Hand-over after the visit to the rental firm

They hire out robots by the month to body shops and heavy-parts plants, and want a floor-standing six-axis industrial arm for spot welding and handling. We should plan for 300 a year. Hirers' staff program the arms, so collisions are normal, and every unit is craned to a new hall several times a year.

What they need:
- 165 kg payload, with its centre up to 250 mm beyond the tool face, and 2.69 m reach from the waist axis to the wrist centre.
- Taken one axis at a time, at least 95°/s on the three main axes and 150°/s on the three wrist axes. The waist must swing at least 310° in all.
- A tool face to ISO 9409-1-125-6-M10. Air at 6 bar, 24 V and six signals must be available on the arm beyond the elbow.
- Their halls have four M36 floor anchors on 800 by 760 mm. At floor level the unit must stay inside 1.1 m square, without the cabinet's plugs.
- The arm itself must weigh no more than 1,600 kg, for the hall cranes.
- 400 V three-phase drives in a separate cabinet, and IP54 against dust, spatter and splashes.
- If a loaded main axis runs into its end stop at top speed, the main structure must survive, and small parts changed on site must put the arm back to work.
- Their fitters must be able to change any motor on site without taking the joints apart.
- Each arm is run in under at least 130 kg before it leaves. They want that test load with it, to check returned units, in pieces of 25 kg at most.

It is a middle-priced product: they compare hire income with purchase price, but downtime hurts them more.

We have our own machining, gear cutting, grinding, sheet metal, welding, assembly and paint shops. Foundries, forges, moulders, spring makers, heat treaters, electronics assemblers and the usual drive and bearing suppliers are within reach.

# The design

**What 165 kg asks of each joint**

The payload weighs 1.62 kN. With 260 mm from the wrist centre to the tool face, its centre lies 510 mm from the bend axis, which makes 826 Nm. With the wrist's own weight I estimate 880 Nm, for bend and roll alike. At the elbow the payload alone gives 1.62 kN × 1.81 m = 2.9 kNm, and about 4.7 kNm with the forearm and wrist. The shoulder sees about 11.0 kNm at full forward lean.

**Links for the reach**

The shoulder stands 312 mm ahead of the waist axis, the lower arm is 1,110 mm long, and the forearm is 1,280 mm long with a 235 mm offset. The shoulder leans only 76° forward, so the furthest level reach is 312 + 1,110 sin 76° + 1,301 = 2,690 mm. A lower arm of 1,075 mm would give 2,656 mm, 34 mm short of the brief.

**A spring behind the shoulder**

Without help, 11.0 kNm needs a 59 Nm motor through 235:1 at 80% efficiency, and a reducer well above the 7,000 Nm size. A balancer is cheaper to carry. A gas cylinder would be slimmer, but it needs its pressure checked and refilled, which a hired machine may not get. I use three nested coil springs, 100 N/mm together, in a swinging cylinder. Their rod pulls on a pin 240 mm behind the shoulder axis. At 76° they give 29 kN on a 237 mm lever, or 6.9 kNm. The worst remaining weight moment, at a smaller lean, is about 6.2 kNm.

**Elbow drive at the elbow**

A parallel link would let the elbow's motor and reducer, 85 kg, sit at the shoulder. That saves 85 × 9.81 × 1.08 = 900 Nm there, but adds a rod and pivots, and ties the elbow's range to the shoulder's. With the balancer fitted I don't need the saving. The elbow's motor therefore sits on its own axis, and the lower arm carries the elbow from one side.

**Wrist motors behind the forearm**

Three wrist motors weigh 34 kg. At the wrist they would add 34 × 9.81 × 1.28 = 430 Nm to an elbow with only 200 Nm to spare. They sit almost over the elbow axis instead, and drive three concentric shafts through the forearm. Each spur pair has 85 mm centres and a different ratio: 25:60, 31:54 and 37:48 teeth. The pairs are stepped in depth, so every motor withdraws rearward with its pinion. Mitre gears take bend and twist round the corners. The price is coupled wrist axes, which the controller corrects.

**A waist with a hole in it**

The cables should rise on the waist axis, where they only twist. That rules out a motor on the axis, so it stands beside it and drives a hollow reducer through 26:110 teeth. An 80 mm bore is left for the cables.

**Six drives, two motor sizes**

Two motor sizes keep the firm's spares short: 35 Nm for the main axes and 12 Nm for the wrist. Continuous torque against weight:
- Shoulder: 6,550 Nm against 6,200.
- Elbow: 4,900 against 4,700.
- Roll: 960 against 880.
- Bend: 1,225 against 880.
- Twist: 560 Nm, which holds the payload 0.34 m off its axis.
- Waist: no weight to hold. Its 9,800 Nm peak and 3,900 Nm continuous go into acceleration.

The fastest motor is the shoulder's: 105°/s × 235 is 4,100 rpm, under its 4,500 limit. Ramps use peak torque, and the controller slows them by load and pose.

**Stops that hirers will hit**

The stretched, loaded arm has an inertia of about 3,300 kg m² about the waist, of which the payload makes 165 × 3.19² = 1,680. At 130°/s it would hold 8.5 kJ, so the waist's top speed is 120°/s, which leaves 7.2 kJ. I plan the stop for 7.4 kJ. A steel tube that folds at 80 kN needs some 90 mm to absorb it. Tubes, washers and buffers on both sides of a fixed post would leave less than 300° of swing. So the post becomes a slide on a fixed 32 mm bar, with a tube and buffer at each side. The turntable's dog meets it at 175.3° either way. The drive's own peak, 9,800 Nm on 325 mm, is 30 kN, which only squeezes the buffer.

Shoulder and elbow use polyurethane blocks. The shoulder's is 68 × 68 × 60 mm, or 277 cm³, which at 14 J/cm³ takes 3.9 kJ. I plan for 3.7 kJ in it and 0.8 kJ in the brake, 4.5 kJ in all. The loaded arm, with about 2,500 kg m² about the shoulder, would bring 4.6 kJ at 110°/s, so the shoulder's top speed is 105°/s, which brings 4.2 kJ. At full lean, though, the weight outpulls the balancer by 4.1 kNm, which over the block's 8° adds 0.6 kJ and makes 4.8. The top speed must still come down to 100°/s, for 4.4 kJ. Tubes and blocks are renewed after a crash.

**Castings for the structure**

Eight main bodies are sand-cast ductile iron. Weldments would need no patterns, but would put weld toes where the load reverses. Aluminium would need more than twice the second moment of area for the same deflection. At 300 a year the patterns can be shared over enough castings. They ask for 1.5° draft, 4 mm machining stock and cored openings. In steady work strength is not the limit in the forearm: its 140/116 mm tube has a section modulus of 142 cm³, so the payload's 2.25 kNm near its root end gives 16 MPa. An elbow crash, at 165 kN × 0.211 m = 35 kNm, could give up to 245 MPa, near the iron's yield, and has to be worked out.

**Gears, shafts and plates**

Spur gears are 16MnCr5, hobbed, case-hardened and ground. Shafts are heat-treated 42CrMo4, with splines where they plug together. Thin plates and flat covers are laser-cut, and round covers are turned. Motors, reducers, mitre gears, bearings, seals and connectors are bought.

**Cables and the user's lines**

Power and encoder cables enter through two unlike sockets at the rear of the base. They rise through the waist, and those of the outer four motors go on through the hollow lower arm. No cable passes the wrist. The air hose and an eight-core cable end at a plate on the elbow housing. The trunk twists 175° over 660 mm, or 265° a metre; its thickest cable allows 285°.

**Floor and test load**

A shoulder crash puts 310 kN × 0.247 m = 77 kNm into the floor. A 940 × 900 × 30 mm plate spreads the base's eight M20 screws to the four anchors. It can be anchored first and the arm craned onto it.

The test load is ten 12.7 kg discs on a welded bracket, over 140 kg in all.

**Building and mending**

The base, waist reducer and turntable go together first, then the lower arm and elbow. The wrist is shimmed on a bench and joins the forearm, and the three shafts follow one at a time from the elbow end. The balancer is closed in a guarded press and pinned on with the lower arm upright. The warning plates are glued on after painting, and the harness comes last.

Every motor comes off by its flange screws. The waist pinion stays in its own bearing when its motor leaves. The brakes are in the motors, so the load must come off the wrist first, and the arm must be both propped and strapped down: at full lean its empty weight gives 11.0 − 1.62 × 2.89 = 6.3 kNm, and the balancer's 6.9 kNm would lift it. This can be forgotten, so every motor has a warning plate beside it: one each for the waist, shoulder and elbow, and two among the three wrist motors. A gauge pin and pairs of marks restore the zeros. Three M20 eyes lift the folded arm.

**Check against the brief**

- Payload 165 kg at 250 mm: torque covers the estimated weight on every axis, but with the shoulder at 95%, the elbow at 96% and roll at 92%, the moments must be worked out again from weighed parts. The roll reducer's 1,000 Nm and 2,350 Nm tilt ratings still need its supplier's word, and so does the twist reducer's tilt of 1.62 kN × 0.32 m = 0.5 kNm, so this is to be tested.
- Reach 2.69 m: met, 2,690 mm level at the shoulder's 76° limit.
- Speeds: to be tested. The slowest main axis has a top speed of 105°/s (100 once cut for its stop) and the slowest wrist axis 170°/s, one at a time, but the controller lowers them by load and pose.
- Waist swing: met, 350° against 310°.
- Tool face: met, six M10 on 125 mm.
- Air, 24 V and signals beyond the elbow: met, by an 8 mm hose and eight cores, two for 24 V and six for signals.
- Anchors: the pattern is met. A crash can pull one anchor with about 70 kN, so its hold in each hall's floor is to be tested. Floor space: met, 965 × 900 mm over the sockets, within 1,100 square.
- Arm mass: met, 1,400 kg against 1,600.
- Craning: the eyes' strength is met, as two of them at 45° carry 2 × 860 = 1,720 kg; how level the arm hangs is to be tested.
- 400 V drives, separate cabinet: missed as yet. The arm's motors and sockets are ready for it, but the model has no cabinet: its six drive channels, brake supplies, stop circuit and cooling are still to be designed.
- IP54: to be tested.
- Crash survival: to be tested, once the shoulder's top speed is cut to 100°/s and the forearm's stress in an elbow crash is worked out. The waist's bar and slide may see 620 MPa, which leaves little margin. While the tube folds by 87 mm, the waist also runs on to about 190°, which twists the trunk by some 290° a metre, just over its limit, so the cables must be inspected afterwards. This stays open: the trunk needs some 680 mm to twist over instead of 660, or the cable maker's word that it bears one such twist.
- Motor change on site: met by the layout; the time is to be tested.
- Test load: met, over 140 kg, with no piece above 20 kg. It does not prove the full 165 kg.
- Middle price: not costed; castings and bought drives have to be priced at 300 a year.

The balancer springs are the part I expect to wear out. They see about 790 MPa at full lean, and I estimate 100,000 such strokes. Work at smaller leans is much kinder to them. But one full stroke a minute would use them up in 70 days, so their life must be worked out for the hirers' real work, and their stress lowered or a renewal interval set.

design.py (build123d, millimetres) builds the pieces and their assembly, and ends with product, the parts list, where each made piece names the folder of its shop programs. Part 1 of 5:

FILE: design.py
"""Six-axis industrial arm, 165 kg at 2.69 m, on its floor plate and with its run-in load.

The arm points to -x. The "near" side, with the motors, is -y; the lower arm and the balancer lie on the "far" side.
"""

import functools
import math
from bisect import bisect
from collections import defaultdict, namedtuple
from itertools import accumulate

from build123d import *


# ---------------------------------------------------------------- kinds of feature
# A corner of an outline is (x, y), (x, y, radius) or (x, y, -chamfer). A cut lies "on" a plane whose z points out of the metal.
Bolts = namedtuple("Bolts", "circle count size")
Round = namedtuple("Round", "outside inside grooves", defaults=((), ()))  # corners (r, z) with z rising; grooves (d, z, width)
Seat = namedtuple("Seat", "name on d depth cored lead over", defaults=(0, 0, 0, 5))  # round face or bore; with a lead-in it is a fit, H7
Flat = namedtuple("Flat", "name on length width over corner", defaults=(5, 10))
Back = namedtuple("Back", "name on d outside")  # the rear face of a flange, from d outward
Holes = namedtuple("Holes", "name on points d depth thread pitch sink reamed point", defaults=(0, 0, None, False, 140))
Keyseat = namedtuple("Keyseat", "d z key")
Key = namedtuple("Key", "width height length shaft_depth hub_depth")
Splines = namedtuple("Splines", "size start end play", defaults=(0,))
Gear = namedtuple("Gear", "module teeth start end")
Mitre = namedtuple("Mitre", "module teeth face bore front hub collar mounting")
Bearing = namedtuple("Bearing", "number bore outside width grams")
Circlip = namedtuple("Circlip", "shaft groove thick slot lug back hole gap grams")
SnapRing = namedtuple("SnapRing", "bore groove thick slot back gap grams")
Motor = namedtuple("Motor", "square flange length cap cap_length pilot bolts shaft shaft_length key end_screw power_at power_socket o_ring")
Reducer = namedtuple("Reducer", "carrier length bore front body start end flange flange_start flange_end case_bolts carrier_bolts o_ring")
Plug = namedtuple("Plug", "socket nut barrel height reach")
Clamp = namedtuple("Clamp", "bore width half length screws")
Socket = namedtuple("Socket", "on flange window screws pegs")
Spring = namedtuple("Spring", "outside wire coils")
Buffer = namedtuple("Buffer", "length width height")


def up(z, x=0, y=0):
    return Plane((x, y, z), (1, 0, 0), (0, 0, 1))


def down(z, x=0, y=0):
    return Plane((x, y, z), (1, 0, 0), (0, 0, -1))


def near(y, x=0, z=0):
    return Plane((x, y, z), (1, 0, 0), (0, -1, 0))


def far(y, x=0, z=0):
    return Plane((x, y, z), (1, 0, 0), (0, 1, 0))


def front(x, y=0, z=0):
    return Plane((x, y, z), (0, 1, 0), (-1, 0, 0))


def rear(x, y=0, z=0):
    return Plane((x, y, z), (0, 1, 0), (1, 0, 0))


def turned(plane, angle):
    return Plane(plane.location * Rot(0, 0, angle))


def polar(radius, angle, about=(0, 0)):
    return about[0] + radius * math.cos(math.radians(angle)), about[1] + radius * math.sin(math.radians(angle))


def stop_seat(angle, radius, back, y, about=(0, 0)):
    """A buffer's seat: it faces the spoke at that angle about a y axis, from so far round anticlockwise. Its x runs outward."""
    (x, z), (u, w) = polar(back, angle + 90, polar(radius, angle, about)), polar(1, angle)
    return Plane((x, y, z), (u, 0, w), (back * w, 0, -back * u))


def behind(seat, outward, depth=0):
    """A corner (x, z) of the abutment that carries a seat."""
    corner = seat.from_local_coords((outward, 0, -depth))
    return corner.X, corner.Z


def spots(bolts):
    return [polar(bolts.circle / 2, (k + 0.5) * 360 / bolts.count) for k in range(bolts.count)]


def four(x, y):
    return [(x, y), (-x, y), (-x, -y), (x, -y)]


def oblong(x0, x1, y0, y1, radius=0):
    return [(x0, y0, radius), (x1, y0, radius), (x1, y1, radius), (x0, y1, radius)]


def centred(length, width, radius=0):
    return oblong(-length / 2, length / 2, -width / 2, width / 2, radius)


def shaft(start, *steps, edge=0.5, sense=1):
    """Corners of a stepped shaft from (diameter, end) pairs, with a lead-in on every outside corner."""
    corners = []
    for k, (d, end) in enumerate(steps):
        rises = k == 0 or sense * (d - steps[k - 1][0]) > 0
        falls = k == len(steps) - 1 or sense * (d - steps[k + 1][0]) > 0
        corners += [(d / 2, start, -edge * rises), (d / 2, end, -edge * falls)]
        start = end
    return corners


def bore(start, *steps, edge=0.5):
    return shaft(start, *steps, edge=edge, sense=-1)


def tapped(name, on, points, size, thread, pitch=0):
    pitch = pitch or PITCH[size]
    return Holes(name, on, points, size, thread + math.ceil(3 * pitch), thread, pitch)


def cleared(name, on, points, size, depth, sink=0):
    return Holes(name, on, points, CLEARANCE[size], depth, sink=(COUNTERBORE[size], sink) if sink else None)


def tapped_ring(name, on, bolts, thread):
    return tapped(name, on, spots(bolts), bolts.size, thread)


def cleared_ring(name, on, bolts, depth, sink=0):
    return cleared(name, on, spots(bolts), bolts.size, depth, sink)


def tip(gear):
    return gear.module * (gear.teeth + 2)


def toothed(splines, relief_first=False):
    """The steps of a shaft under its splines and their relief."""
    teeth = (splines.size - SPLINE_TIP, splines.end)
    return [(splines.size - RELIEF, splines.start), teeth] if relief_first else [teeth, (splines.size - RELIEF, splines.end + RUN_OUT)]


def groove(clip, face, side):
    """The groove of a circlip that bears on a face, on that side of it."""
    return clip.groove, face if side > 0 else face - clip.slot, clip.slot


def mitre_groove(clip, mitre):
    """The circlip lies on the outer flank, so the shims leave the gear no end float."""
    return clip.groove, mitre.front - clip.thick, clip.slot


# ---------------------------------------------------------------- axes
AXIS_NAMES = ("waist", "shoulder", "elbow", "roll", "bend", "twist")
PLATE_THICK = 30
SHOULDER_X, SHOULDER_Z = -312, 680
ARM_LENGTH, ELBOW_OFFSET, FOREARM_LENGTH, FLANGE_REACH = 1110, 235, 1280, 260
WAIST_ANGLE, LEAN, ELBOW_ANGLE, ROLL_ANGLE, BEND_ANGLE, TWIST_ANGLE = 47, 10, 30, 31, 90, -15
WAIST_RANGE, SHOULDER_RANGE, ELBOW_RANGE = (-175, 175), (-64, 76), (-74, 100)
ROLL_RANGE, BEND_RANGE, TWIST_RANGE = (-200, 200), (-125, 125), (-360, 360)
SHOULDER = (SHOULDER_X, SHOULDER_Z)

# ---------------------------------------------------------------- shop standards and standard parts
STOCK, DRAFT = 4, 1.5  # machining stock and draft of the sand castings
FACED_CORNER = 31.5
RIM = -(STOCK + 1)  # the chamfer that is cast round a machined face; 1 of it outlasts the cut and breaks the edge
# Pilots wider than the boring head's 100 are circle-milled to a gauge; coaxial ones are cut from one zero, clocked on their through bore
# Each gear's teeth are so much thin: 0.08 in a mesh, which is 0.04 at full reach from the waist and 0.6 minutes of arc on axis 6
BACKLASH, FLANK_GRADE = 0.04, 6
# Involute splines, centred on their flanks: tight in the gears, and with play where the long shafts plug in
# They have the sizes and module of DIN 5480, but the 25 degrees and full depth of a gear hob
SPLINE_MODULE, SPLINE_ANGLE, PLUG_IN = 0.6, 25, 0.03
SPLINE_TIP, SPLINE_BORE, RELIEF, RUN_OUT = 0.25, 2.5, 3, 9  # diameters under the size; the hob runs out in the relief
SPLINE_ROOT = SPLINE_TIP + 4.5 * SPLINE_MODULE
# A mitre gear lies between two packs of shims, 1 thick together. Its contact and backlash are set by moving up to 0.2 from one pack to the other
SHIM, SMALL_SHIM, LARGE_SHIM = 0.5, (20.1, 28), (45.1, 55)  # DIN 988
PILOT_PLAY, SLIP, END_PLAY = 0.1, 0.06, 0.3  # large spigots, shaft ends and small spigots, and the float of a shaft
GRIP = 0.01  # k5, ground, under an inner ring that turns; the other rings slide into H7 seats and lie against shoulders
RING_PLAY = 0.02  # g5, ground, under an inner ring that a piece must slide into
THIN_GRIP = 0.02  # N6, ground, round an outer ring that turns
BUSH_GRIP, BUSH_PLAY = 0.08, 0.15  # pressing a bush in closes its bore by 0.07
CENTRE = [(0, 0)]
PITCH = {3: 0.5, 4: 0.7, 5: 0.8, 6: 1, 8: 1.25, 10: 1.5, 12: 1.75, 16: 2, 20: 2.5}
CLEARANCE = {3: 3.4, 4: 4.5, 5: 5.5, 6: 6.6, 8: 9, 10: 11, 12: 13.5, 16: 17.5, 20: 22}
COUNTERBORE = {5: 10, 6: 11, 8: 15, 10: 18, 12: 20, 16: 26}
SCREW_HEAD = {3: (5.5, 2.5), 4: (7, 3), 5: (8.5, 4), 6: (10, 5), 8: (13, 6), 10: (16, 8), 12: (18, 10), 16: (24, 14), 20: (30, 17)}  # ISO 4762
NUT_THREAD, NUT_PITCH, NUT_FLATS, NUT_HEIGHT = 30, 2, 46, 30
GREASE_THREAD, GREASE_PITCH = 8, 1  # M8x1, for plugs DIN 908 and DIN 906
TOOLING_HOLE, JIG_POINT = 8, 118
O_CORD, O_GROOVE_WIDTH, O_GROOVE_DEPTH, O_RING_AT = 2, 2.8, 1.6, 5.5  # squeezed 20%; on a pilot it lies so far from the flange
GASKET, GASKET_SQUEEZED, FOAM, LIMITER = 1, 0.8, 2.2, (6.4, 12, 1.6)  # washers ISO 7089 in the foam hold its squeeze at 27%
LARGE_KEY, SMALL_KEY = Key(10, 8, 56, 5, 3.3), Key(6, 6, 40, 3.5, 2.8)  # DIN 6885 A
CLIP_20, CLIP_35 = Circlip(20, 19, 1.2, 1.3, 4, 2.6, 2, 3.6, 1.3), Circlip(35, 33, 1.5, 1.6, 5.6, 3.9, 2.5, 5, 4.1)  # DIN 471
CLIP_45, CLIP_60 = Circlip(45, 42.5, 1.75, 1.85, 6.7, 4.7, 2.5, 5.6, 7.2), Circlip(60, 57, 2, 2.15, 7.4, 5.8, 2.5, 6.3, 13.3)
SNAP_47 = SnapRing(47, 48.2, 1.5, 1.6, 2.3, 8, 3.7)  # SB 47, for a bore; it has no lugs
B6004, B61804, B61807 = Bearing("6004", 20, 42, 12, 69), Bearing("61804", 20, 32, 7, 18), Bearing("61807", 35, 47, 7, 29)
B61902, B61909, B61912 = Bearing("61902", 15, 28, 7, 16), Bearing("61909", 45, 68, 12, 130), Bearing("61912", 60, 85, 13, 200)
B61813, B61824 = Bearing("61813", 65, 85, 10, 130), Bearing("61824", 120, 150, 16, 560)
HK2016, NKIA5904, OPEN_61912 = Bearing("HK2016", 20, 26, 16, 19), Bearing("NKIA5904", 20, 37, 23, 103), B61912._replace(number="61912 open")
MOTOR_SEAL, PINION_SEAL, TUBE_SEAL, CHEEK_SEAL, NOSE_SEAL = (55, 80, 8), (55, 90, 8), (90, 110, 12), (65, 85, 8), (110, 130, 12)  # DIN 3760
ROLL_SEAL, SLEEVE_SEAL, BEND_SEAL, TWIST_SEAL = (75, 95, 10), (50, 62, 7), (42, 55, 7), (22, 32, 7)
PINION_CAP, ROD_WIPER = (42, 7), (50, 56, 5)
STOP_DOWEL = (20, 40)  # hardened, ISO 8734: diameter, length
# Diamond pins: one half is round, the other bears on two lands, each a fifth of the diameter wide, and so gives 0.1 each way across them
ELBOW_DOWEL, BEND_DOWEL, TWIST_DOWEL, DIAMOND_LAND, DIAMOND_FLANK, DIAMOND_PLAY = (16, 32), (8, 20), (10, 20), 0.2, 30, 0.04
# The buffers of axes 2 and 3 are blocks of polyurethane on a steel plate. Struck to 55% they take 14 J a cm3 at 70 MPa, and are renewed
# The large one takes 3.7 kJ at 310 kN, the narrow one 1.95 kJ at 165 kN. Each is touched 1 degree beyond its axis's range
STOP_BUFFER, NARROW_BUFFER, BUFFER_PLATE, BUFFER_SPOTS, OVERRUN = Buffer(68, 68, 66), Buffer(70, 36, 66), 6, [(-18, 0), (18, 0)], 1
BUFFER_HOLES = cleared("screw holes", up(STOP_BUFFER.height), BUFFER_SPOTS, 6, STOP_BUFFER.height, STOP_BUFFER.height - BUFFER_PLATE)

# ---------------------------------------------------------------- motors, reducers, plugs and clamps
LARGE_MOTOR = Motor(180, 20, 218, 84, 40, 114.3, Bolts(200, 4, 12), 35, 79, LARGE_KEY, 8, 152, 118, 130)
SMALL_MOTOR = Motor(130, 12, 182, 72, 36, 110, Bolts(145, 4, 8), 22, 55, SMALL_KEY, 6, 105, 73, 118)
MOTOR_SHOULDER = 6  # a pinion's hub stops this far from the motor's flange
LARGE_PLUG, MEDIUM_PLUG, SMALL_PLUG = Plug(34, 44, 36, 62, 72), Plug(28, 37, 29, 38, 56), Plug(22, 31, 25, 38, 56)
TRUNK_CLAMP, ARM_CLAMP, CONDUIT_CLAMP = (Clamp(size, 86, 32, 30, 66) for size in (28, 22, 48))  # DIN 3015
RISER_CLAMP = Clamp(60, 115, 45, 30, 90)
BULKHEAD, BULKHEAD_PITCH, BULKHEAD_BACK, BULKHEAD_NUT = 16, 1.5, 16, (20, 5)  # sockets of the user's lines, M16x1.5 with a lock nut
TIE_MOUNT, TIE_SCREW = (44, 20, 8), [(13, 0)]
TIE_MOUNT_HOLE = cleared("screw hole", up(TIE_MOUNT[2]), TIE_SCREW, 5, TIE_MOUNT[2], 5)
# Cycloidal reducers, measured from the carrier's face
WAIST_REDUCER = Reducer(330, 130, [(98, 5), (93, 60), (124, 102), (140, 114), (150, 130)], 410, 410, 15, 135, 480, 90, 125, Bolts(448, 24, 12), Bolts(280, 16, 16), 250)
SHOULDER_REDUCER = Reducer(315, 170, [(60, 45), (42, 170)], 353, 353, 13, 160, 395, 55, 85, Bolts(374, 24, 12), Bolts(268, 16, 16), 200)
ELBOW_REDUCER = Reducer(253, 137, [(60, 45), (42, 137)], 284, 284, 11, 124, 325, 33, 58, Bolts(304, 24, 12), Bolts(164, 16, 16), 130)
ROLL_REDUCER = Reducer(146, 88, [(SLEEVE_SEAL[1], 10), (86, 40), (78, 88)], 160, 160, 8, 90, 195, 8, 60, Bolts(177, 16, 8), Bolts(128, 12, 10), 100)
BEND_REDUCER = Reducer(136, 78, [(64, 8), (54, 20), (66, 56), (54, 78)], 170, 170, 8, 76, 204, 42, 60, Bolts(187, 16, 8), Bolts(116, 24, 8), 130)
TWIST_REDUCER = Reducer(110, 64, [(30, 6), (28, 20), (38, 50), (28, 64)], 130, 140, 17, 64, 176, 27, 45, Bolts(160, 12, 8), Bolts(58, 8, 10), 38)
WAIST_RATIO, SHOULDER_RATIO, ELBOW_RATIO, ROLL_RATIO, BEND_RATIO, TWIST_RATIO = 35.6, 235, 186, 41, 79, 65
# By friction alone the screws hold carrier 3 to 20,000 N m and carrier 5 to 4,750, 1.6 times their peaks. The pilot centres each, and one diamond pin keeps the axis's zero
ELBOW_DOWEL_SPOT = (0, -108)
BEND_DOWEL_SPOT, *BEND_SCREW_SPOTS = spots(BEND_REDUCER.carrier_bolts)
# Every grease room has a port at each end, so that fresh grease drives the old through the gears; the outlet stays open while it is filled
OUTLET_THREAD, OUTLET_PITCH = 16, 1.5
CASE_PILOT = 14  # the long cases of reducers 2 and 3 are relieved behind it
INPUT_HUB, INPUT_NOSE, INPUT_CORE = MOTOR_SEAL[0], 40, 68
MOTOR_WALL = 50  # from a large motor's flange to its reducer


def large_motor_cuts(on, depth, seal=MOTOR_SEAL, way=74):
    """Pilot 114.3 H7, seal seat and four M12 on 200 for a 180 square servo motor."""
    return [Seat("motor pilot", on, LARGE_MOTOR.pilot, 6, INPUT_CORE, 1), Seat("motor seal seat", on.offset(-6), seal[1], 14, INPUT_CORE, 1, 0),
            Seat("way for the pinion", on.offset(-20), way, depth - 20, INPUT_CORE, over=0), tapped_ring("motor threads", on, LARGE_MOTOR.bolts, 26)]


def buffer_threads(seat):
    return tapped("buffer threads", seat, BUFFER_SPOTS, 6, 12)


def dowel_holes(on, dowel, points=CENTRE, **more):
    return Holes("dowel hole", on, points, dowel[0], dowel[1] / 2 + 1, reamed=True, **more)


def eye_thread(on, size):
    """For a lifting eye DIN 580, which comes out before the arm runs"""
    return tapped("lifting thread", on, CENTRE, size, 1.5 * size + 3)


def clamp_spots(clamp):
    return [(-clamp.screws / 2, 0), (clamp.screws / 2, 0)]


def clamp_threads(on, clamp=ARM_CLAMP, thread=16):
    return tapped("clamp threads", on, clamp_spots(clamp), 8, thread)


def clamp_cuts(on):
    return [Flat("clamp pad", on, 104, 48), clamp_threads(on)]


def taper_port(on, depth):
    return tapped("taper port", on, CENTRE, GREASE_THREAD, 10, GREASE_PITCH)._replace(depth=depth)


def outlet_port(on, depth):
    return tapped("grease outlet", on, CENTRE, OUTLET_THREAD, 14, OUTLET_PITCH)._replace(depth=depth, point=JIG_POINT)


def zero_mark(on):
    """The two of a joint stand side by side at its zero. They tell the motor's turn, which moves them 3 apart or more, and its encoder tells the rest"""
    return Holes("zero mark", on, CENTRE, 3, 1.5)


def o_groove(diameter, middle):
    return diameter - 2 * O_GROOVE_DEPTH, middle - O_GROOVE_WIDTH / 2, O_GROOVE_WIDTH


def grease_ports(on, points, depth, over=5):
    return [*(Seat("plug face", Plane(on.location * Pos(*p)), 18, over=over) for p in points), tapped("grease ports", on, points, GREASE_THREAD, 12, GREASE_PITCH)._replace(depth=depth)]


# ---------------------------------------------------------------- floor plate and base (z from the base's underside, +x to its rear)
PLATE_OUTLINE = oblong(-450, 490, -450, 450, -50)
PLATE_EDGE = 1.5  # chamfer on top of the plasma cuts
ANCHOR_HOLES = Holes("anchor holes", up(PLATE_THICK), [(x + 20, y) for x, y in four(400, 380)], 39, PLATE_THICK)
FOOT_HALF, FOOT_THICK = 320, 30
FOOT_SPOTS = four(270, 220) + four(220, 270)
PLATE_THREADS = tapped("base threads", up(PLATE_THICK), FOOT_SPOTS, 20, PLATE_THICK + 5)
PLATE_TOOLING = Holes("tooling holes", up(PLATE_THICK), four(245, 245), 6.6, PLATE_THICK)  # under the feet
BASE_DRUM, BASE_DRUM_TOP, BASE_BOX_TOP, COLLAR, COLLAR_BORE, COLLAR_TOP = 560, 190, 172, 484, 430, 251
WAIST_Z = 165  # face of reducer 1's carrier
SKIRT_Z = WAIST_Z + WAIST_REDUCER.flange_end  # underside of the turntable
BASE_FRONT_BOX = oblong(-335, -150, -168, 168, 14)
BASE_FRONT_STEP = oblong(-302, -150, -150, 150, 14)
BASE_SIDE_BOXES = [(-165, -326, 14), (165, -326, 14), (200, 0, 40), (165, 326, 14), (-165, 326, 14), (-200, 0, 40)]
BASE_TUNNEL = oblong(150, 360, -165, 165, 14)
BOX_REAR, BOX_END, BOX_TOP, WINDOW_Z = 480, 305, 186, 96
BASE_REAR_BOX = oblong(312, BOX_REAR - 3, 3 - BOX_END, BOX_END - 3, 16)
BASE_ROOM, BASE_ROOF = 490, 135
BASE_POCKETS = [oblong(-312, -150, -145, 145, 20), oblong(-145, 145, -303, 303, 20)]
PANEL_PLANE, PANEL, PANEL_WINDOW = rear(BOX_REAR, 0, WINDOW_Z), (520, 150), (470, 106)
DOOR_PLANE, DOOR, DOOR_WINDOW = near(-BOX_END, 396, WINDOW_Z), (110, 130), (70, 90)
PANEL_SPOTS = four(246, 64) + four(82, 64)
DOOR_SPOTS = four(45, 55)
# The trunk's clamp hangs on a bent tray, which comes out through the panel's window with the harness
BOX_WALL_X, TRAY_Z, TRAY_THICK, TRAY_HEIGHT, TRAY_HALF, TRAY_EAR, TRAY_REACH = 334, 84, 5, 32, 128, (172, 14), 109
TRAY_PLANE = up(TRAY_Z, BOX_WALL_X)
TRAY_TONGUE = [(-TRAY_THICK, TRAY_HALF), (-30, TRAY_HALF, 10), (-TRAY_REACH - 17, 46, 8), (-TRAY_REACH - 17, -46, 8), (-30, -TRAY_HALF, 10), (-TRAY_THICK, -TRAY_HALF)]
TRAY_SPOTS = [(-160, 23), (160, 23)]
TRAY_HOLES = cleared("screw holes", rear(TRAY_THICK), TRAY_SPOTS, 6, TRAY_THICK)
TRAY_CLAMP_HOLES = cleared("clamp holes", up(TRAY_THICK), [(-TRAY_REACH, side * TRUNK_CLAMP.screws / 2) for side in (-1, 1)], 8, TRAY_THICK)
BASE_CLAMP_PLANE = turned(down(TRAY_Z, BOX_WALL_X - TRAY_REACH), 90)
EARTH_THREAD = tapped("earth thread", rear(BOX_WALL_X, 215, 120), CENTRE, 6, 10)
STOP_X, STOP_Z, STOP_BLOCK_Y, STOP_BLOCK = 362, 224, 215, (50, 80, 60)
STOP_RAIL_PLANE, STOP_RAIL = up(BOX_TOP + 4, STOP_X), (56, 520)
STOP_BLOCK_PLANES = [Plane(turned(STOP_RAIL_PLANE, angle).location * Pos(0, -STOP_BLOCK_Y)) for angle in (0, 180)]
STOP_BLOCK_SPOTS, STOP_BLOCK_DOWEL = [(-12, -6), (12, -6)], (0, -26)
# The room under the reducer is shut: its tooling holes are plugged, the collar's well drains outward, and old grease leaves the foot of the reducer by a way in the roof
WELL_FLOOR = WAIST_Z + 7
BASE_PLUGS = [taper_port(up(WELL_FLOOR, *polar(190, angle)), 40)._replace(name="tooling holes") for angle in (30, 150, 210, 330)]
WELL_DRAINS = [Holes("well drain", Plane(Rot(0, 0, angle) * rear(BASE_DRUM / 2 - 4, 0, WELL_FLOOR + 3).location), CENTRE, 8, 68) for angle in (135, 315)]
WAIST_OUTLET, OUTLET_PLANE = (0, -112), near(4 - BASE_DRUM / 2, 0, (BASE_ROOF + WAIST_Z) / 2)
OUTLET_NOTCH = [(-62, 45), (-26, -13, 14), (26, -13, 14), (62, 45)]  # in the top of the near side box
OUTLET_WAYS = [outlet_port(OUTLET_PLANE, 166), Holes("grease way", up(WAIST_Z), [WAIST_OUTLET], 12, 13)]
MASTER_PIN = 8  # at the waist's zero a gauge pin passes through the dog into the collar
FOOT_HOLES = cleared("foot holes", up(FOOT_THICK), FOOT_SPOTS, 20, FOOT_THICK + 2)
WAIST_CARRIER_HOLES = cleared_ring("carrier holes", down(BASE_ROOF), WAIST_REDUCER.carrier_bolts, 42, 2)
BASE_CUTS = [
    *BASE_PLUGS, *WELL_DRAINS, *OUTLET_WAYS, Holes("mastering hole", front(1 - COLLAR / 2, 0, STOP_Z), CENTRE, MASTER_PIN, 14, reamed=True),
    Flat("underside", down(0, 72), 830, 670), WAIST_CARRIER_HOLES,
    *(Flat(name, on, length + 16, width + 16) for name, on, (length, width) in (("panel face", PANEL_PLANE, PANEL), ("door face", DOOR_PLANE, DOOR))),
    tapped("tray threads", rear(BOX_WALL_X, 0, TRAY_Z), TRAY_SPOTS, 6, 13), EARTH_THREAD,
    Seat("carrier pilot", up(WAIST_Z + 7), WAIST_REDUCER.carrier, 7, 80, 1, 1), FOOT_HOLES,
    *(Seat("foot spot face", up(FOOT_THICK, *p), 38, over=3) for p in FOOT_SPOTS),
    Flat("stop rail", turned(STOP_RAIL_PLANE, 90), STOP_RAIL[1] + 14, STOP_RAIL[0] + 14),
    *(cut for on in STOP_BLOCK_PLANES for cut in (tapped("stop block threads", on, STOP_BLOCK_SPOTS, 12, 22), dowel_holes(on, STOP_DOWEL, [STOP_BLOCK_DOWEL], point=JIG_POINT))),
    tapped("panel threads", PANEL_PLANE, PANEL_SPOTS, 6, 13), tapped("door threads", DOOR_PLANE, DOOR_SPOTS, 6, 13),
]

# ---------------------------------------------------------------- waist stop: the dog drives a slide along a fixed bar, against a tube and a buffer
# The drive's peak torque gives 30 kN, which only squeezes the buffer. In a crash the tube folds by 87 at 80 kN, and is renewed:
# with the buffer it takes 7.4 kJ, and the loaded, stretched arm holds 7.2 at top speed. Bar and slide then see 620 MPa, the dog 410
STOP_GUIDE, STOP_SOCKET, WAIST_BUFFER, CRUSH_TUBE = 32, 30, (63, 25), (45, 50)  # the bar stands so deep in each block
STOP_HEIGHT, STOP_SPAN = STOP_Z - STOP_RAIL_PLANE.origin.Z, STOP_BLOCK_Y - STOP_BLOCK[1] / 2
STOP_BAR_END, STOP_BUFFER_AT, STOP_WASHER_THICK = STOP_SPAN + STOP_SOCKET - END_PLAY, STOP_SPAN - WAIST_BUFFER[1], 8
STOP_BAR = Round(shaft(-STOP_BAR_END, (STOP_GUIDE - 0.1, STOP_BAR_END), edge=1))
# The washer bears on the whole face of its buffer, and its spigot centres the tube
STOP_WASHER = Round(shaft(-6, (CRUSH_TUBE[0] - 0.2, 0), (WAIST_BUFFER[0], STOP_WASHER_THICK)), bore(-6, (STOP_GUIDE + 0.2, STOP_WASHER_THICK)))
SLIDE, SLIDE_TONGUE, SLIDE_BORE_Z = (60, 45, 72), (18, 22), 26  # a tee, whose side rides on the base's rail
SLIDE_BORE_X, CRUSH_LENGTH = STOP_HEIGHT - SLIDE[0] / 2, STOP_BUFFER_AT - STOP_WASHER_THICK - SLIDE[1] / 2
SLIDE_CUTS = [*(Flat("shoulder", up(SLIDE[2] - SLIDE_TONGUE[1], 0, side * (SLIDE_TONGUE[0] / 2 + 12)), SLIDE[0] + 24, 24, SLIDE_TONGUE[1]) for side in (-1, 1)),
              Holes("bar hole", far(SLIDE[1] / 2, SLIDE_BORE_X, SLIDE_BORE_Z), CENTRE, STOP_GUIDE, SLIDE[1] + 1, point=180)]
STOP_BLOCK_HOLES = cleared("screw holes", up(STOP_BLOCK[2]), STOP_BLOCK_SPOTS, 12, STOP_BLOCK[2] + 1, 19)
STOP_BLOCK_CUTS = [STOP_BLOCK_HOLES, Holes("bar socket", far(STOP_BLOCK[1] / 2, 0, STOP_HEIGHT), CENTRE, STOP_GUIDE, STOP_SOCKET, point=180), dowel_holes(down(0, *STOP_BLOCK_DOWEL), STOP_DOWEL)]
DOG, DOG_X, DOG_FOOT = (48, 34, 78), -310, (100, 22)  # a tee: a screw stands on each side of its post, and a dowel under it
DOG_SPOTS = [(0, -34), (0, 34)]
DOG_HOLES = cleared("screw holes", up(DOG_FOOT[1]), DOG_SPOTS, 16, DOG_FOOT[1] + 1)
DOG_CUTS = [*(Flat("foot", up(DOG_FOOT[1], 0, side * (DOG[1] / 2 + 20)), DOG[0] + 24, 40, DOG[2] - DOG_FOOT[1]) for side in (-1, 1)), DOG_HOLES, dowel_holes(down(0), STOP_DOWEL),
            Holes("mastering hole", front(-DOG[0] / 2, 0, SKIRT_Z - STOP_Z), CENTRE, MASTER_PIN, DOG[0] + 1, reamed=True)]

# ---------------------------------------------------------------- turntable (z from the base's underside)
SKIRT, SKIRT_TOP, DRUM, DECK_Z = 610, 312, 530, 380
DECK_FOOT = [(-288, -50, 20), (-140, -180, 60), (215, 10, 30), (190, 215, 30), (-110, 268, 60), (-280, 85, 20)]
DECK = [(-385, -62, 20), (-160, -200, 60), (255, 10, 30), (305, 419, 30), (-200, 419, 60), (-385, 100, 20)]
DECK_KNEE = 356
RING, DISH, RING_NEAR, RING_FAR, SHOULDER_MOTOR_Y = 396, 348, -45, 73, 13
SHOULDER_Y = SHOULDER_MOTOR_Y + MOTOR_WALL
RING_WEB = [(-372, 370), (-100, 370), (-100, 690, 10), (-470, 690), (-484, 585, 60)]
RING_FRONT_RIB = [(-374, 370), (-334, 370), (-392, 480, 60), (-380, 530), (-486, 600), (-440, 490, 200)]
RING_REAR_RIB = oblong(-216, -200, 370, 530)
BALANCER_Y, TRUNNION_X, WALL_GAP, WALL = 230, 285, 157, 28
TRUNNION = (TRUNNION_X, SHOULDER_Z)
NEAR_WALL = [(-180, 370), (262, 370), (345, 500, 80), (345, 822, 30), (90, 852, 100), (-50, 852, 40), (-75, 828, 30), (-180, 828)]
NEAR_WALL_BAND = [(60, 796, 10), (320, 765, 10), (320, 818, 10), (60, 848, 10)]
NEAR_WALL_RIBS = [oblong(-125, -48, 694, 710, 7), oblong(204, 220, 370, 790)]
FAR_WALL = [(-165, 370), (280, 370), (350, 620, 120), (350, 770, 40), (225, 790, 60), (-165, 400, 20)]
WAIST_CENTRES = 170
WAIST_MOTOR_AT, WAIST_MOTOR_Z, PEDESTAL, PEDESTAL_PLATE = polar(WAIST_CENTRES, -83), 505, 124, (188, 22)
PINION_BEARING_Z, PINION_CORE, PINION_ROOM = 363, 79, 92  # the pinion's open bearing stands just over its teeth, and the pedestal's port greases both
# The arm's two lugs strike the buffers squarely, and each abutment runs down to the deck; they see 100 MPa, the lugs 200 at most
# The loaded arm brings 4.2 kJ at top speed; a buffer is planned for 3.7, and the brake for 0.8 over the same 8 degrees
LUG_FACES, SHOULDER_STOP_RADIUS, SHOULDER_STOP_Y = (132, 73), 247, 112
FRONT_STOP, REAR_STOP = SHOULDER_STOP_PLANES = [stop_seat(face + lean + side * OVERRUN, SHOULDER_STOP_RADIUS, side * STOP_BUFFER.height, SHOULDER_STOP_Y, SHOULDER)
                                                for face, lean, side in zip(LUG_FACES, SHOULDER_RANGE[::-1], (1, -1))]
RING_LUG = [(*polar(180, 204, SHOULDER), 8), (*behind(FRONT_STOP, 36, -62), 16), (*behind(FRONT_STOP, 36, 20), 22), (-380, 430), (-380, 510)]
RING_LUG_Y = 32
FRONT_ABUTMENT = [behind(FRONT_STOP, -36), behind(FRONT_STOP, 34), (*behind(FRONT_STOP, 34, 16), 20), (-400, 440, 30), (-352, 366), (-300, 366), (-380, 470, 60)]
REAR_ABUTMENT = [behind(REAR_STOP, 36), behind(REAR_STOP, -36), (*behind(REAR_STOP, -36, 20), 20), (-64, 570, 60), (-50, 370), (-18, 370), (-32, 574, 60), (*behind(REAR_STOP, 36, 20), 20)]
# Ribs and abutments stand on the deck in cast fillets, and the rear abutment meets the near wall in one that ends short of its buffer
FRONT_RIB_FOOT, REAR_RIB_FOOT, WALL_RIB_FOOT, FRONT_ABUTMENT_FOOT, REAR_ABUTMENT_FOOT, ABUTMENT_BLEND = 16, 30, 10, 10, 30, 7
SHOULDER_OUTLET = outlet_port(front(SHOULDER_X - RING / 2 - 2, 48, SHOULDER_Z), 166)
SLEEVE_BAR_Y, SLEEVE_BAR_SPOTS, SLEEVE_AT = 16, [(285, 790), (285, 570)], (337, -23)
TIE_PLANE = turned(up(DECK_Z, -85, -80), 200)
RISER_PLANE, RISER_COVER = near(BALANCER_Y - WALL_GAP - WALL, 0, 826), centred(RISER_CLAMP.width, 44, 4)
DECK_CLAMP_PLANE = turned(up(DECK_Z + 4, 70, 330), 90)
# The balancer floats between the ground shoulders of its two pins, whose caps sit on machined faces; the cast walls stand 4 clear of its bushes
TRUNNION_BOLTS, TRUNNION_PIN, TRUNNION_BODY, WALL_RELIEF = Bolts(76, 4, 8), 45, 56, 3
TRUNNION_PLANES = [near(BALANCER_Y - WALL_GAP - WALL - 4, *TRUNNION), far(BALANCER_Y + WALL_GAP + WALL + 4, *TRUNNION)]
EYE_PLANES = [up(874, SHOULDER_X, 38), up(822, 250, 47), up(784, 215, 397)]  # the folded arm hangs on three M20, 1,200 kg each, on the ring and the two walls
GEAR_ROOM, GEAR_ROOM_TOP, BEARING_BOSS, TUBE_SEAL_Z, TUBE_BOSS_TOP = 390, 345, 186, 369, 388
DECK_ROOM_Z = (324, 358)
DECK_ROOM = [(-284, -44, 20), (-130, -200, 60), (95, -240, 120), (250, -45, 160), (190, 250, 30), (-125, 290, 60), (-284, 90, 20)]
SHOULDER_CARRIER_HOLES = cleared_ring("carrier holes", near(SHOULDER_MOTOR_Y, *SHOULDER), SHOULDER_REDUCER.carrier_bolts, 58, 14)
TURNTABLE_PORTS = [grease_ports(near(3 - DRUM / 2, 0, 342), CENTRE, 46), grease_ports(near(WAIST_MOTOR_AT[1] + 2 - PEDESTAL / 2, WAIST_MOTOR_AT[0], 430), CENTRE, 24)]
TURNTABLE_CUTS = [
    Holes("tooling holes", up(DECK_Z - 2), [(200, 360), (-150, 370), (260, 260), (-360, -50)], TOOLING_HOLE, 70),
    Holes("tooling holes", far(RING_FAR), [(-20, -820), (20, -640), (-270, -420), (-150, -420)], TOOLING_HOLE, 80),
    Seat("underside", down(SKIRT_Z), 690, cored=GEAR_ROOM - 10), Seat("case pilot", down(SKIRT_Z), WAIST_REDUCER.body, 12, GEAR_ROOM - 2, 1, 0),
    Seat("bearing seat", down(GEAR_ROOM_TOP), B61824.outside, B61824.width + END_PLAY, 96, 1, 1), Seat("bearing relief", down(GEAR_ROOM_TOP + B61824.width), 140, 8, 96, over=0),
    Seat("tube seal seat", down(TUBE_SEAL_Z), TUBE_SEAL[1], TUBE_SEAL[2], 96, 1, 0),
    tapped_ring("case threads", down(SKIRT_Z), WAIST_REDUCER.case_bolts, 22), tapped("dog threads", down(SKIRT_Z, DOG_X), DOG_SPOTS, 16, 32), dowel_holes(down(SKIRT_Z, DOG_X), STOP_DOWEL, point=JIG_POINT),
    Flat("motor face", up(WAIST_MOTOR_Z, *WAIST_MOTOR_AT), 200, 200), *large_motor_cuts(up(WAIST_MOTOR_Z, *WAIST_MOTOR_AT), 36, PINION_SEAL, B61912.outside + 1),
    Seat("pinion bearing seat", up(PINION_BEARING_Z + 24, *WAIST_MOTOR_AT), B61912.outside, 24, PINION_CORE, over=0), *(cut for ports in TURNTABLE_PORTS for cut in ports),
    Seat("dish floor", near(SHOULDER_MOTOR_Y, *SHOULDER), 316, cored=INPUT_CORE), *large_motor_cuts(near(SHOULDER_MOTOR_Y, *SHOULDER), 56), SHOULDER_CARRIER_HOLES,
    Seat("carrier pilot", far(RING_FAR, *SHOULDER), SHOULDER_REDUCER.carrier, RING_FAR - SHOULDER_Y, INPUT_CORE, 1, 1),
    *map(buffer_threads, SHOULDER_STOP_PLANES), SHOULDER_OUTLET, tapped("lashing thread", near(RING_LUG_Y, *polar(245, 222, SHOULDER)), CENTRE, 16, 24),
    *(cut for on in TRUNNION_PLANES for cut in (Seat("trunnion face", on, 116), Seat("trunnion bore", on, TRUNNION_BODY, WALL + 5, lead=1, over=0), tapped_ring("trunnion threads", on, TRUNNION_BOLTS, 18))),
    *(cut for p in SLEEVE_BAR_SPOTS for cut in (Seat("bar face", near(SLEEVE_BAR_Y, *p), 44), tapped("bar thread", near(SLEEVE_BAR_Y, *p), CENTRE, 8, 18))),
    clamp_threads(DECK_CLAMP_PLANE), clamp_threads(RISER_PLANE, RISER_CLAMP, 17), tapped("tie mount thread", TIE_PLANE, TIE_SCREW, 5, 15),
    *(cut for on in EYE_PLANES for cut in (Seat("eye face", on, 50, over=15), eye_thread(on, 20))), zero_mark(front(SHOULDER_X - RING / 2 - 2.5, 62, SHOULDER_Z)),
]
SLEEVE_BAR, SLEEVE_BAR_THICK = [(270, 555, 8), (352, 555, 8), (352, 805, 8), (270, 805, 8), (270, 775, 8), (322, 775, 8), (322, 585, 8), (270, 585, 8)], 5
SLEEVE_BAR_HOLES = cleared("screw holes", up(SLEEVE_BAR_THICK), SLEEVE_BAR_SPOTS, 8, SLEEVE_BAR_THICK)

# ---------------------------------------------------------------- waist drive
WAIST_PINION_TEETH, CENTRE_GEAR_TEETH = Gear(2.5, 26, 166, 195), Gear(2.5, 110, 33, 58)
# The pinion stays in the pedestal, in its bearing and seal, and the motor's keyed shaft plugs into it. Of the 2,850 N on its teeth at peak torque the motor sees 750
PINION_SHOULDER = WAIST_MOTOR_Z - PINION_BEARING_Z
PINION_TOP = MOTOR_SHOULDER + 1  # its own bearing sets the pinion's height, so its hub stands clear of the motor shaft's shoulder
WAIST_PINION = Round(shaft(PINION_TOP, (INPUT_HUB, PINION_SHOULDER - 20), (B61912.bore + GRIP, PINION_SHOULDER), (66, PINION_SHOULDER + 5), (57, WAIST_PINION_TEETH.start), (tip(WAIST_PINION_TEETH), WAIST_PINION_TEETH.end)),
                     bore(PINION_TOP, (LARGE_MOTOR.shaft, LARGE_MOTOR.shaft_length + 1), (PINION_CAP[0], WAIST_PINION_TEETH.end), edge=1), [groove(CLIP_60, PINION_SHOULDER - B61912.width, -1)])
SUN_SPIGOT, SUN_COLLAR = 5, 128  # the ground seat of the lower bearing goes on into an H6 recess in the sun gear, and centres it
SUN_TOP, SUN, SUN_BORE, SUN_LENGTH, SUN_BOLTS, CENTRE_GEAR_LENGTH = 279, 122, 94, 50, Bolts(107, 8, 6), 82
CENTRE_GEAR = Round(shaft(-SUN_SPIGOT, (B61824.bore + GRIP, B61824.width), (128, CENTRE_GEAR_TEETH.start), (tip(CENTRE_GEAR_TEETH), CENTRE_GEAR_TEETH.end),
                          (128, CENTRE_GEAR_LENGTH - B61824.width), (B61824.bore + GRIP, CENTRE_GEAR_LENGTH)), bore(-SUN_SPIGOT, (SUN_BORE, CENTRE_GEAR_LENGTH)))
SUN_THREADS = tapped_ring("sun gear threads", up(-SUN_SPIGOT), SUN_BOLTS, 20)
CENTRE_GEAR_HOLES = cleared_ring("screw holes", up(CENTRE_GEAR_LENGTH), SUN_BOLTS, CENTRE_GEAR_LENGTH + SUN_SPIGOT + 1)
TUBE_LENGTH, TUBE_INSIDE, TUBE_GRIP, TUBE_O_RING_Z = 225, 80, 0.04, 11
TUBE_SEAT, TUBE_SEAT_END = WAIST_REDUCER.bore[1]  # a step larger than the seal's track, which passes the carrier untouched
CABLE_TUBE = Round(shaft(0, (97.5, 4.8), (TUBE_SEAT + TUBE_GRIP, TUBE_SEAT_END), (TUBE_SEAL[0], TUBE_LENGTH), edge=0.8), bore(0, (TUBE_INSIDE, TUBE_LENGTH), edge=2), [o_groove(TUBE_SEAT, TUBE_O_RING_Z)])
# The grey sleeve hangs in the riser clamp and turns in the grommet's lip; a split bush shuts its top and grips the trunk, which twists freely inside it
RISER_BORE, GROMMET_LIP = 54, RISER_CLAMP.bore / 2 - 0.25
TUBE_GROMMET = Round(shaft(-22, (TUBE_INSIDE + 0.6, 0), (94, 6), edge=1), [(36, -22, 2), (36, 2), (GROMMET_LIP, 3.5), (GROMMET_LIP, 5), (GROMMET_LIP + 1, 6)])
RISER_SLEEVE_Z = WAIST_Z + TUBE_LENGTH - 20
RISER_SLEEVE = (RISER_BORE, RISER_CLAMP.bore, RISER_PLANE.origin.Z + RISER_CLAMP.length / 2 - RISER_SLEEVE_Z)
RISER_BUSH = (TRUNK_CLAMP.bore, RISER_BORE + 3, RISER_CLAMP.length)  # squeezed by a tenth
SMALL_WASHER = Round(shaft(0, (28, 5)), bore(0, (6.6, 5), edge=0))

# ---------------------------------------------------------------- lower arm (origin on axis 2, z toward the elbow)
ARM_PARTING, ARM_WALL, ARM_FULLNESS = 220, 14, (3.5, 12)
# along, front edge, rear edge, near face, far face
ARM_ROWS = [(-218, -218, 218, 150, 295), (10, -218, 218, 150, 295), (70, -219, 198, 150, 300), (135, -220, 160, 150, 315), (210, -220, 117, 152, 335),
            (310, -220, 83, 156, 348), (416, -221, 58, 161, 348), (546, -221, 48, 167, 344), (735, -216, 60, 178, 338), (915, -200, 93, 188, 335),
            (1005, -187, 137, 189, 335), (1100, -173, 172, 190, 335), (1282, -172, 172, 190, 335)]
ARM_ROOM = [(130, -220, 90, 150, 313), *ARM_ROWS[4:10], (1010, -186, 75, 189, 335)]  # the arm is hollow from hub to hub
LOWER_HUB, LOWER_HUB_Y, LOWER_POCKET_Y = 414, 78, 258
UPPER_HUB, UPPER_HUB_Y, UPPER_POCKET_Y = 334, 180, 309
ELBOW_MOTOR_Y = 117
ELBOW_Y = ELBOW_MOTOR_Y + MOTOR_WALL
ARM_LUGS = [[(*polar(195, LUG_FACES[0]), 8), (*polar(195, 111), 8), (*polar(240, 113), 7), (*polar(240, 121), 6), (*polar(284, 125), 12), (*polar(284, LUG_FACES[0]), 7)],
            [(*polar(195, LUG_FACES[1]), 8), (*polar(284, LUG_FACES[1]), 7), (*polar(284, 90), 12), (*polar(195, 93), 8)]]
ARM_LUG_Y = 79
UPPER_LUG_FACE, UPPER_LUG_Y = 270, 146  # it stops the forearm's swing back, and passes 3 clear of the gearbox
UPPER_LUG = [(*polar(radius, UPPER_LUG_FACE - angle), corner) for radius, angle, corner in ((173, 0, 5), (175, 15, 80), (173, 30, 5), (232, 30, 14), (250, 0, 5))]
# One screw draws the stepped pin into the fork, and clamps the rod end's ball between its shoulder and a seat on the near cheek
# The clamp holds 440 N m, and the greased ball slips at 120 under the springs' 29 kN
CRANK_PIN, ROD_PIN, ROD_PIN_HEAD, BALL_COLLAR, BALL_WIDTH = (240, 0), 40, 52, 46, 40
FORK, FORK_GAP, FORK_HALF, FORK_ROOT = [(150, -82, 20), (285, -40, 40), (285, 40, 40), (150, 82, 20)], 48, 50, 185
CRANK_PLANE, PIN_SHOULDER, PIN_FLOOR, PIN_BOSS_Y = far(BALANCER_Y + FORK_HALF - 2, *CRANK_PIN), FORK_HALF - 2 - BALL_WIDTH / 2, 94, 160
BALL_SEAT = PIN_SHOULDER + BALL_WIDTH
COLLAR_RELIEF = [(FORK_ROOT - 2, -62, 8), (162, -165), (250, -165), (250, -62)]
ARM_WINDOWS = [((-40, 225), 250, 101, 292), ((-70, 805), 200, 85, 280)]  # middle, length, direction and floor of the cable windows
ARM_WINDOW_WIDTH = 76
ARM_CLAMP_PLANES = [turned(far(300, 0, 20), -11), turned(far(340, -42, 1000), 8)]
CORE_PLUG_PLANE = near(176, -90, 855)


def arm_hub_cuts(reducer, carrier_y, hub, hub_y, z):
    seat = carrier_y + reducer.flange_end
    return [Seat("hub rim", near(hub_y, 0, z), hub + 6, cored=reducer.flange - 8), Seat("room for the flange", near(hub_y, 0, z), reducer.flange + 2, seat - hub_y - STOCK - 1, reducer.flange - 10, over=0),
            Seat("flange seat", near(seat, 0, z), reducer.flange + 2, cored=reducer.body - 12), Seat("case pilot", near(seat, 0, z), reducer.body, CASE_PILOT + 2, reducer.body - 12, 1, 0),
            tapped_ring("case threads", near(seat, 0, z), reducer.case_bolts, 24)]


ARM_PORTS = [grease_ports(far(290), [(-90, -70), (70, -90)], 36, 18), grease_ports(far(330, 0, ARM_LENGTH), [(-60, -40), (60, -40)], 28, 8), grease_ports(CORE_PLUG_PLANE, CENTRE, 28)]
ARM_CUTS = [
    *(cut for ports in ARM_PORTS for cut in ports),
    *arm_hub_cuts(SHOULDER_REDUCER, SHOULDER_Y, LOWER_HUB, LOWER_HUB_Y, 0), *arm_hub_cuts(ELBOW_REDUCER, ELBOW_Y, UPPER_HUB, UPPER_HUB_Y, ARM_LENGTH),
    Seat("pin face", CRANK_PLANE, 76, over=3), Seat("pin head bore", CRANK_PLANE, ROD_PIN_HEAD, BALL_SEAT, lead=1, over=0),
    Seat("pin bore", CRANK_PLANE.offset(-BALL_SEAT), ROD_PIN, PIN_FLOOR - BALL_SEAT, lead=0.5, over=0),
    tapped("pin thread", CRANK_PLANE.offset(-PIN_FLOOR), CENTRE, 12, 28), eye_thread(front(-184, ARM_PARTING, 1025), 16),
    *(cut for on in ARM_CLAMP_PLANES for cut in clamp_cuts(on)), zero_mark(front(1 - LOWER_HUB / 2, LOWER_HUB_Y + 8)), zero_mark(rear(UPPER_HUB / 2 + 1.5, UPPER_HUB_Y + 4, ARM_LENGTH)),
]

# ---------------------------------------------------------------- balancer (origin between the trunnions, z to the rear)
CYLINDER, CYLINDER_BORE, CYLINDER_NOSE, CYLINDER_FLOOR, CYLINDER_END = 276, 250, -222, -202, 272
GUIDE_BOSS, GUIDE_BORE, GUIDE_END, TRUNNION_BOSS, BOSS_FACE, BUSH_SEAT = 92, 62, -120, 100, 152, 53
# Three nested springs, 100 N/mm together, the middle one wound left-handed; each is centred on a step at both ends
# They see 155 MPa upright, 435 at 45 degrees of lean and 790 at full lean, and stay 3 short of solid on a crushed buffer; 60Si2Mn, hardened, ground at the ends, shot-peened and preset
SPRINGS = {"Inner spring": Spring(142, 14.5, 9.75), "Middle spring": Spring(187, 18.5, 7.25), "Outer spring": Spring(240, 22.5, 5.5)}
SPRING_FITTED, SPRING_FREE, SPRING_STEP = 434, 500, 6
SPRING_FLOORS = {name: CYLINDER_FLOOR + k * SPRING_STEP for k, name in enumerate(SPRINGS)}
LID_BOLTS = Bolts(259, 12, 8)
CYLINDER_CUTS = [
    Holes("vents", down(CYLINDER_NOSE), spots(Bolts(190, 4, 0)), TOOLING_HOLE, 36),  # they open between the middle and the outer spring
    Seat("rim", up(CYLINDER_END), CYLINDER + 10, cored=236), Seat("lid pilot", up(CYLINDER_END), 244, 26, 236, 1, 0), tapped_ring("lid threads", up(CYLINDER_END), LID_BOLTS, 16),
    Seat("nose", down(CYLINDER_NOSE - 4), GUIDE_BOSS + 24, cored=54), Seat("guide bore", down(CYLINDER_NOSE - 4), GUIDE_BORE, 108, 54, 1, 0),
    *(cut for on in (near(-BOSS_FACE), far(BOSS_FACE)) for cut in (Seat("trunnion boss", on, TRUNNION_BOSS + 8), Seat("bush seat", on, BUSH_SEAT, 21, lead=0.5, over=0))),
]
LID = Round([(122 - PILOT_PLAY / 2, -5, -1), (122 - PILOT_PLAY / 2, 0), (CYLINDER / 2, 0, -1), (CYLINDER / 2, 12, 3), (121, 12), (119, 34, 14)], [(113, -5, -0.5), (113, 26, 6), (0, 26)])
LID_HOLES = cleared_ring("screw holes", up(12), LID_BOLTS, 13)

ROD, SEAT_THICK, COLLAR_LENGTH = 50, 25, 10
ROD_END_REACH, ROD_END_EYE, ROD_END_THREAD = 97, 89, 33  # ISO 6982 size 40, M33x2
PIN_AS_POSED = polar(math.hypot(*CRANK_PIN), math.degrees(math.atan2(CRANK_PIN[1], CRANK_PIN[0])) + LEAN, SHOULDER)
PIN_DISTANCE = math.dist(PIN_AS_POSED, TRUNNION)
ROD_LENGTH = CYLINDER_FLOOR + SPRING_FITTED + PIN_DISTANCE - ROD_END_REACH - COLLAR_LENGTH
ROD_THREADS = [(-COLLAR_LENGTH - 42, 6 - COLLAR_LENGTH), (ROD_LENGTH + SEAT_THICK + NUT_HEIGHT + 2, ROD_LENGTH + SEAT_THICK - 5)]
BALANCER_ROD = Round(shaft(ROD_THREADS[0][0], (ROD_END_THREAD, 0), (ROD - BUSH_PLAY, ROD_LENGTH), (NUT_THREAD, ROD_THREADS[1][0]), edge=1.5))
# The collar stands 2 off the guide bush when the arm is upright; on a slotted shim it takes the preload, and the crank pin comes free
ROD_COLLAR = Round(shaft(-COLLAR_LENGTH, (48, -6), (62, 0)), bore(-COLLAR_LENGTH, (ROD_END_THREAD + 0.5, 0), edge=1))
SPRING_SEAT = Round(shaft(-12, *((s.outside - 2 * s.wire - 2, k * SPRING_STEP) for k, s in enumerate(SPRINGS.values())), (238, SEAT_THICK), edge=1),
                    bore(-12, (ROD + 0.5, 0), (NUT_THREAD + 0.5, SEAT_THICK), edge=1))
# A nipple feeds a groove behind the wiper, and the rod draws the grease along the bush
GUIDE_FLANGE, GUIDE_NOSE, WIPER_SEAT, GUIDE_GREASE_Z = 80, -22, -16, -9
GUIDE_BUSH = Round(shaft(GUIDE_NOSE, (GUIDE_FLANGE, 0), (GUIDE_BORE + BUSH_GRIP, 104), edge=1), bore(GUIDE_NOSE, (ROD_WIPER[1], WIPER_SEAT), (ROD, 104)))
GUIDE_GROOVE, GUIDE_PORT = (ROD + 4, GUIDE_GREASE_Z - 2, 4), taper_port(front(-GUIDE_FLANGE / 2, 0, GUIDE_GREASE_Z), 17)
TRUNNION_BUSH = Round(shaft(-4, (72, 0), (BUSH_SEAT + BUSH_GRIP, 20)), bore(-4, (TRUNNION_PIN, 20)))
TRUNNION_FLOAT = 1  # each way: the clamped ball of the rod end places the balancer between its pins
TRUNNION_SHOULDER = WALL_GAP + WALL - BOSS_FACE - TRUNNION_FLOAT
TRUNNION_JOURNAL = Round(shaft(-10, (94, 0), (TRUNNION_BODY - SLIP, TRUNNION_SHOULDER), (TRUNNION_PIN - BUSH_PLAY, 56), edge=1))
TRUNNION_PORT = taper_port(down(-10), 68)
TRUNNION_HOLES = cleared_ring("screw holes", down(-10), TRUNNION_BOLTS, 11)
CRANK_JOURNAL = Round(shaft(0, (ROD_PIN_HEAD - RING_PLAY, PIN_SHOULDER), (ROD_PIN - RING_PLAY, PIN_FLOOR - 2), edge=1))
CRANK_HOLE, PULLER_THREADS = cleared("screw hole", down(0), CENTRE, 12, PIN_FLOOR, 13), tapped("puller threads", down(0), [(-18, 0), (18, 0)], 6, 12)

# ---------------------------------------------------------------- elbow housing (origin on axis 3, the forearm toward -x)
GEARBOX_FRONT, GEARBOX_REAR, GEARBOX_HALF = -245, -113, 138
GEARBOX = [(-247, -126, 45), (-109, -126, 16), (-109, -100, 14), (-124, -60, 30), (-102, 60, 60), (-102, 388, 18), (-247, 388, 22)]
GEARBOX_PADS = [oblong(-238, -146, 26, 58, 9), oblong(-238, -140, -70, -38, 9)]
GEARBOX_PAD_SPOTS = [(x, (low[1] + high[1]) / 2) for low, _, high, _ in GEARBOX_PADS for x in (low[0] + 16, high[0] - 16)]
GEARBOX_ROOM, GEARBOX_ROOM_X = oblong(-116, 124, 122, 368, 24), (-218, -130)
GEARBOX_POCKET = oblong(-122, 110, -98, 92, 20)  # its corners lie below the step of the wrist motors' face
ELBOW_DISC_FAR = 175
# The disc sweeps up the gearbox's far wall in a haunch, which carries the forearm's moment round the corner
HAUNCH_RADIUS, HAUNCH_TOP = 90, 272
ELBOW_DISC = [(-164, -128, 125), (160, -178, 158), (160, 158, 150), (-100, 158, HAUNCH_RADIUS), (-112, HAUNCH_TOP, 16), (-200, HAUNCH_TOP, 20), (-200, 104, 12), (-149, 80, 12), (-164, 30, 60)]
# The motor's pad stands back from the gearbox, and both meet the disc in fillets, which end below the wrist motors' face
ELBOW_MOTOR_PAD = [(-98, -98, 30), (98, -98, 30), (98, 98, 30), (-84, 98, 30), (-84, 54, 40), (-98, 18, 40)]
GEARBOX_ROOT, GEARBOX_BLEND, PAD_BLEND = oblong(-130, -80, -104, 114), 10, 4
ELBOW_GUSSET = [(-130, -126), (-130, 145), (40, 145), (-70, 60, 90), (-108, -126)]
# Either buffer takes the loaded forearm's 1.9 kJ at top speed, with 165 kN and 190 MPa at most in its abutment
# Going down, the large one meets the arm's front flank 205 from the axis; going back, the narrow one meets the arm's upper lug, in line with the disc
DOWN_STOP_X, DOWN_STOP_Z, DOWN_STOP_Y, UP_STOP_RADIUS = -206, 215, 222, 211
DOWN_STOP = Plane(down(DOWN_STOP_Z, DOWN_STOP_X, GEARBOX_HALF).location * Rot(DRAFT, 0, 0) * Pos(0, GEARBOX_HALF - DOWN_STOP_Y))
DOWN_ABUTMENT = [(DOWN_STOP_X - 38, DOWN_STOP_Z, 6), (DOWN_STOP_X + 38, DOWN_STOP_Z, 6), (-168, 300, 8), (-196, 300, 8), (DOWN_STOP_X - 38, 262, 20)]
UP_STOP = stop_seat(UPPER_LUG_FACE + ELBOW_RANGE[1] + OVERRUN, UP_STOP_RADIUS, NARROW_BUFFER.height, UPPER_LUG_Y + NARROW_BUFFER.width / 2)
ELBOW_LUG = [(*behind(UP_STOP, -42), 6), behind(UP_STOP, 35), (*behind(UP_STOP, 35, 20), 12), (156, 166, 30), (70, 166, 60), (0, 152), (145, 30)]
ELBOW_OUTLET = outlet_port(rear(159, (GEARBOX_HALF + ELBOW_Y) / 2), 50)
WRIST_CENTRES = 85
WRIST_MOTOR_SPOTS = [polar(WRIST_CENTRES, 90 + angle, (0, ELBOW_OFFSET)) for angle in (0, 123, -123)]  # (y, z) of motors 4, 5 and 6
OUTRIGGER_PLANE, SADDLE_PLANE = turned(far(280, -178, 328), 90), turned(near(-GEARBOX_HALF - 3, -178, 282), 90)
ROOT_PILOT, ROOT_BOLTS = 130, Bolts(204, 12, 12)
ROOT_PLANE = front(GEARBOX_FRONT, 0, ELBOW_OFFSET)
ELBOW_CARRIER_HOLES = cleared_ring("carrier holes", near(ELBOW_MOTOR_Y), ELBOW_REDUCER.carrier_bolts, 60, 18)
GEARBOX_PORTS = [grease_ports(near(1 - GEARBOX_HALF), [(-195, 160)], 24), grease_ports(front(GEARBOX_FRONT + 5), [(0, -358)], 28)]
ELBOW_CUTS = [
    Holes("tooling holes", front(GEARBOX_FRONT), four(60, 40), TOOLING_HOLE, 32),
    Seat("carrier pilot", far(ELBOW_DISC_FAR), ELBOW_REDUCER.carrier, ELBOW_DISC_FAR - ELBOW_Y, INPUT_CORE, 1, 1), *clamp_cuts(OUTRIGGER_PLANE),
    buffer_threads(DOWN_STOP), buffer_threads(UP_STOP), dowel_holes(far(ELBOW_Y), ELBOW_DOWEL, [ELBOW_DOWEL_SPOT], point=JIG_POINT),
    ELBOW_OUTLET, Holes("grease way", ELBOW_OUTLET.on.offset(-ELBOW_OUTLET.depth), CENTRE, 10, 75),
    Flat("motor face", turned(near(ELBOW_MOTOR_Y), 180), 200, 200, corner=FACED_CORNER), *large_motor_cuts(near(ELBOW_MOTOR_Y), 56), ELBOW_CARRIER_HOLES, *clamp_cuts(SADDLE_PLANE),
    Seat("forearm face", ROOT_PLANE, 250, cored=120), Seat("forearm pilot", ROOT_PLANE, ROOT_PILOT, 30, 120, 1, 0), tapped_ring("forearm threads", ROOT_PLANE, ROOT_BOLTS, 20)._replace(depth=22),
    Seat("bearing seat", front(GEARBOX_ROOM_X[1], 0, ELBOW_OFFSET), B61902.outside, B61902.width, lead=0.5, over=1), Seat("bearing relief", front(GEARBOX_ROOM_X[1] + B61902.width, 0, ELBOW_OFFSET), 25, 2, over=0),
    Flat("wrist motor face", rear(GEARBOX_REAR, -23, 262), 320, 324, 12, FACED_CORNER),
    *(cut for p in WRIST_MOTOR_SPOTS for cut in (Seat("motor pilot", rear(GEARBOX_REAR, *p), SMALL_MOTOR.pilot, 6, 90, 1, 0), tapped_ring("motor threads", rear(GEARBOX_REAR, *p), SMALL_MOTOR.bolts, 10)._replace(depth=12))),
    tapped("pad threads", near(-GEARBOX_HALF - 12), GEARBOX_PAD_SPOTS, 10, 15),  # for the user's valves, and for the bracket that the housing is lifted by
    *(cut for ports in GEARBOX_PORTS for cut in ports), zero_mark(rear(159, ELBOW_DISC_FAR - 10)),
]
SADDLE, SADDLE_THICK = centred(104, 112, 8), 5
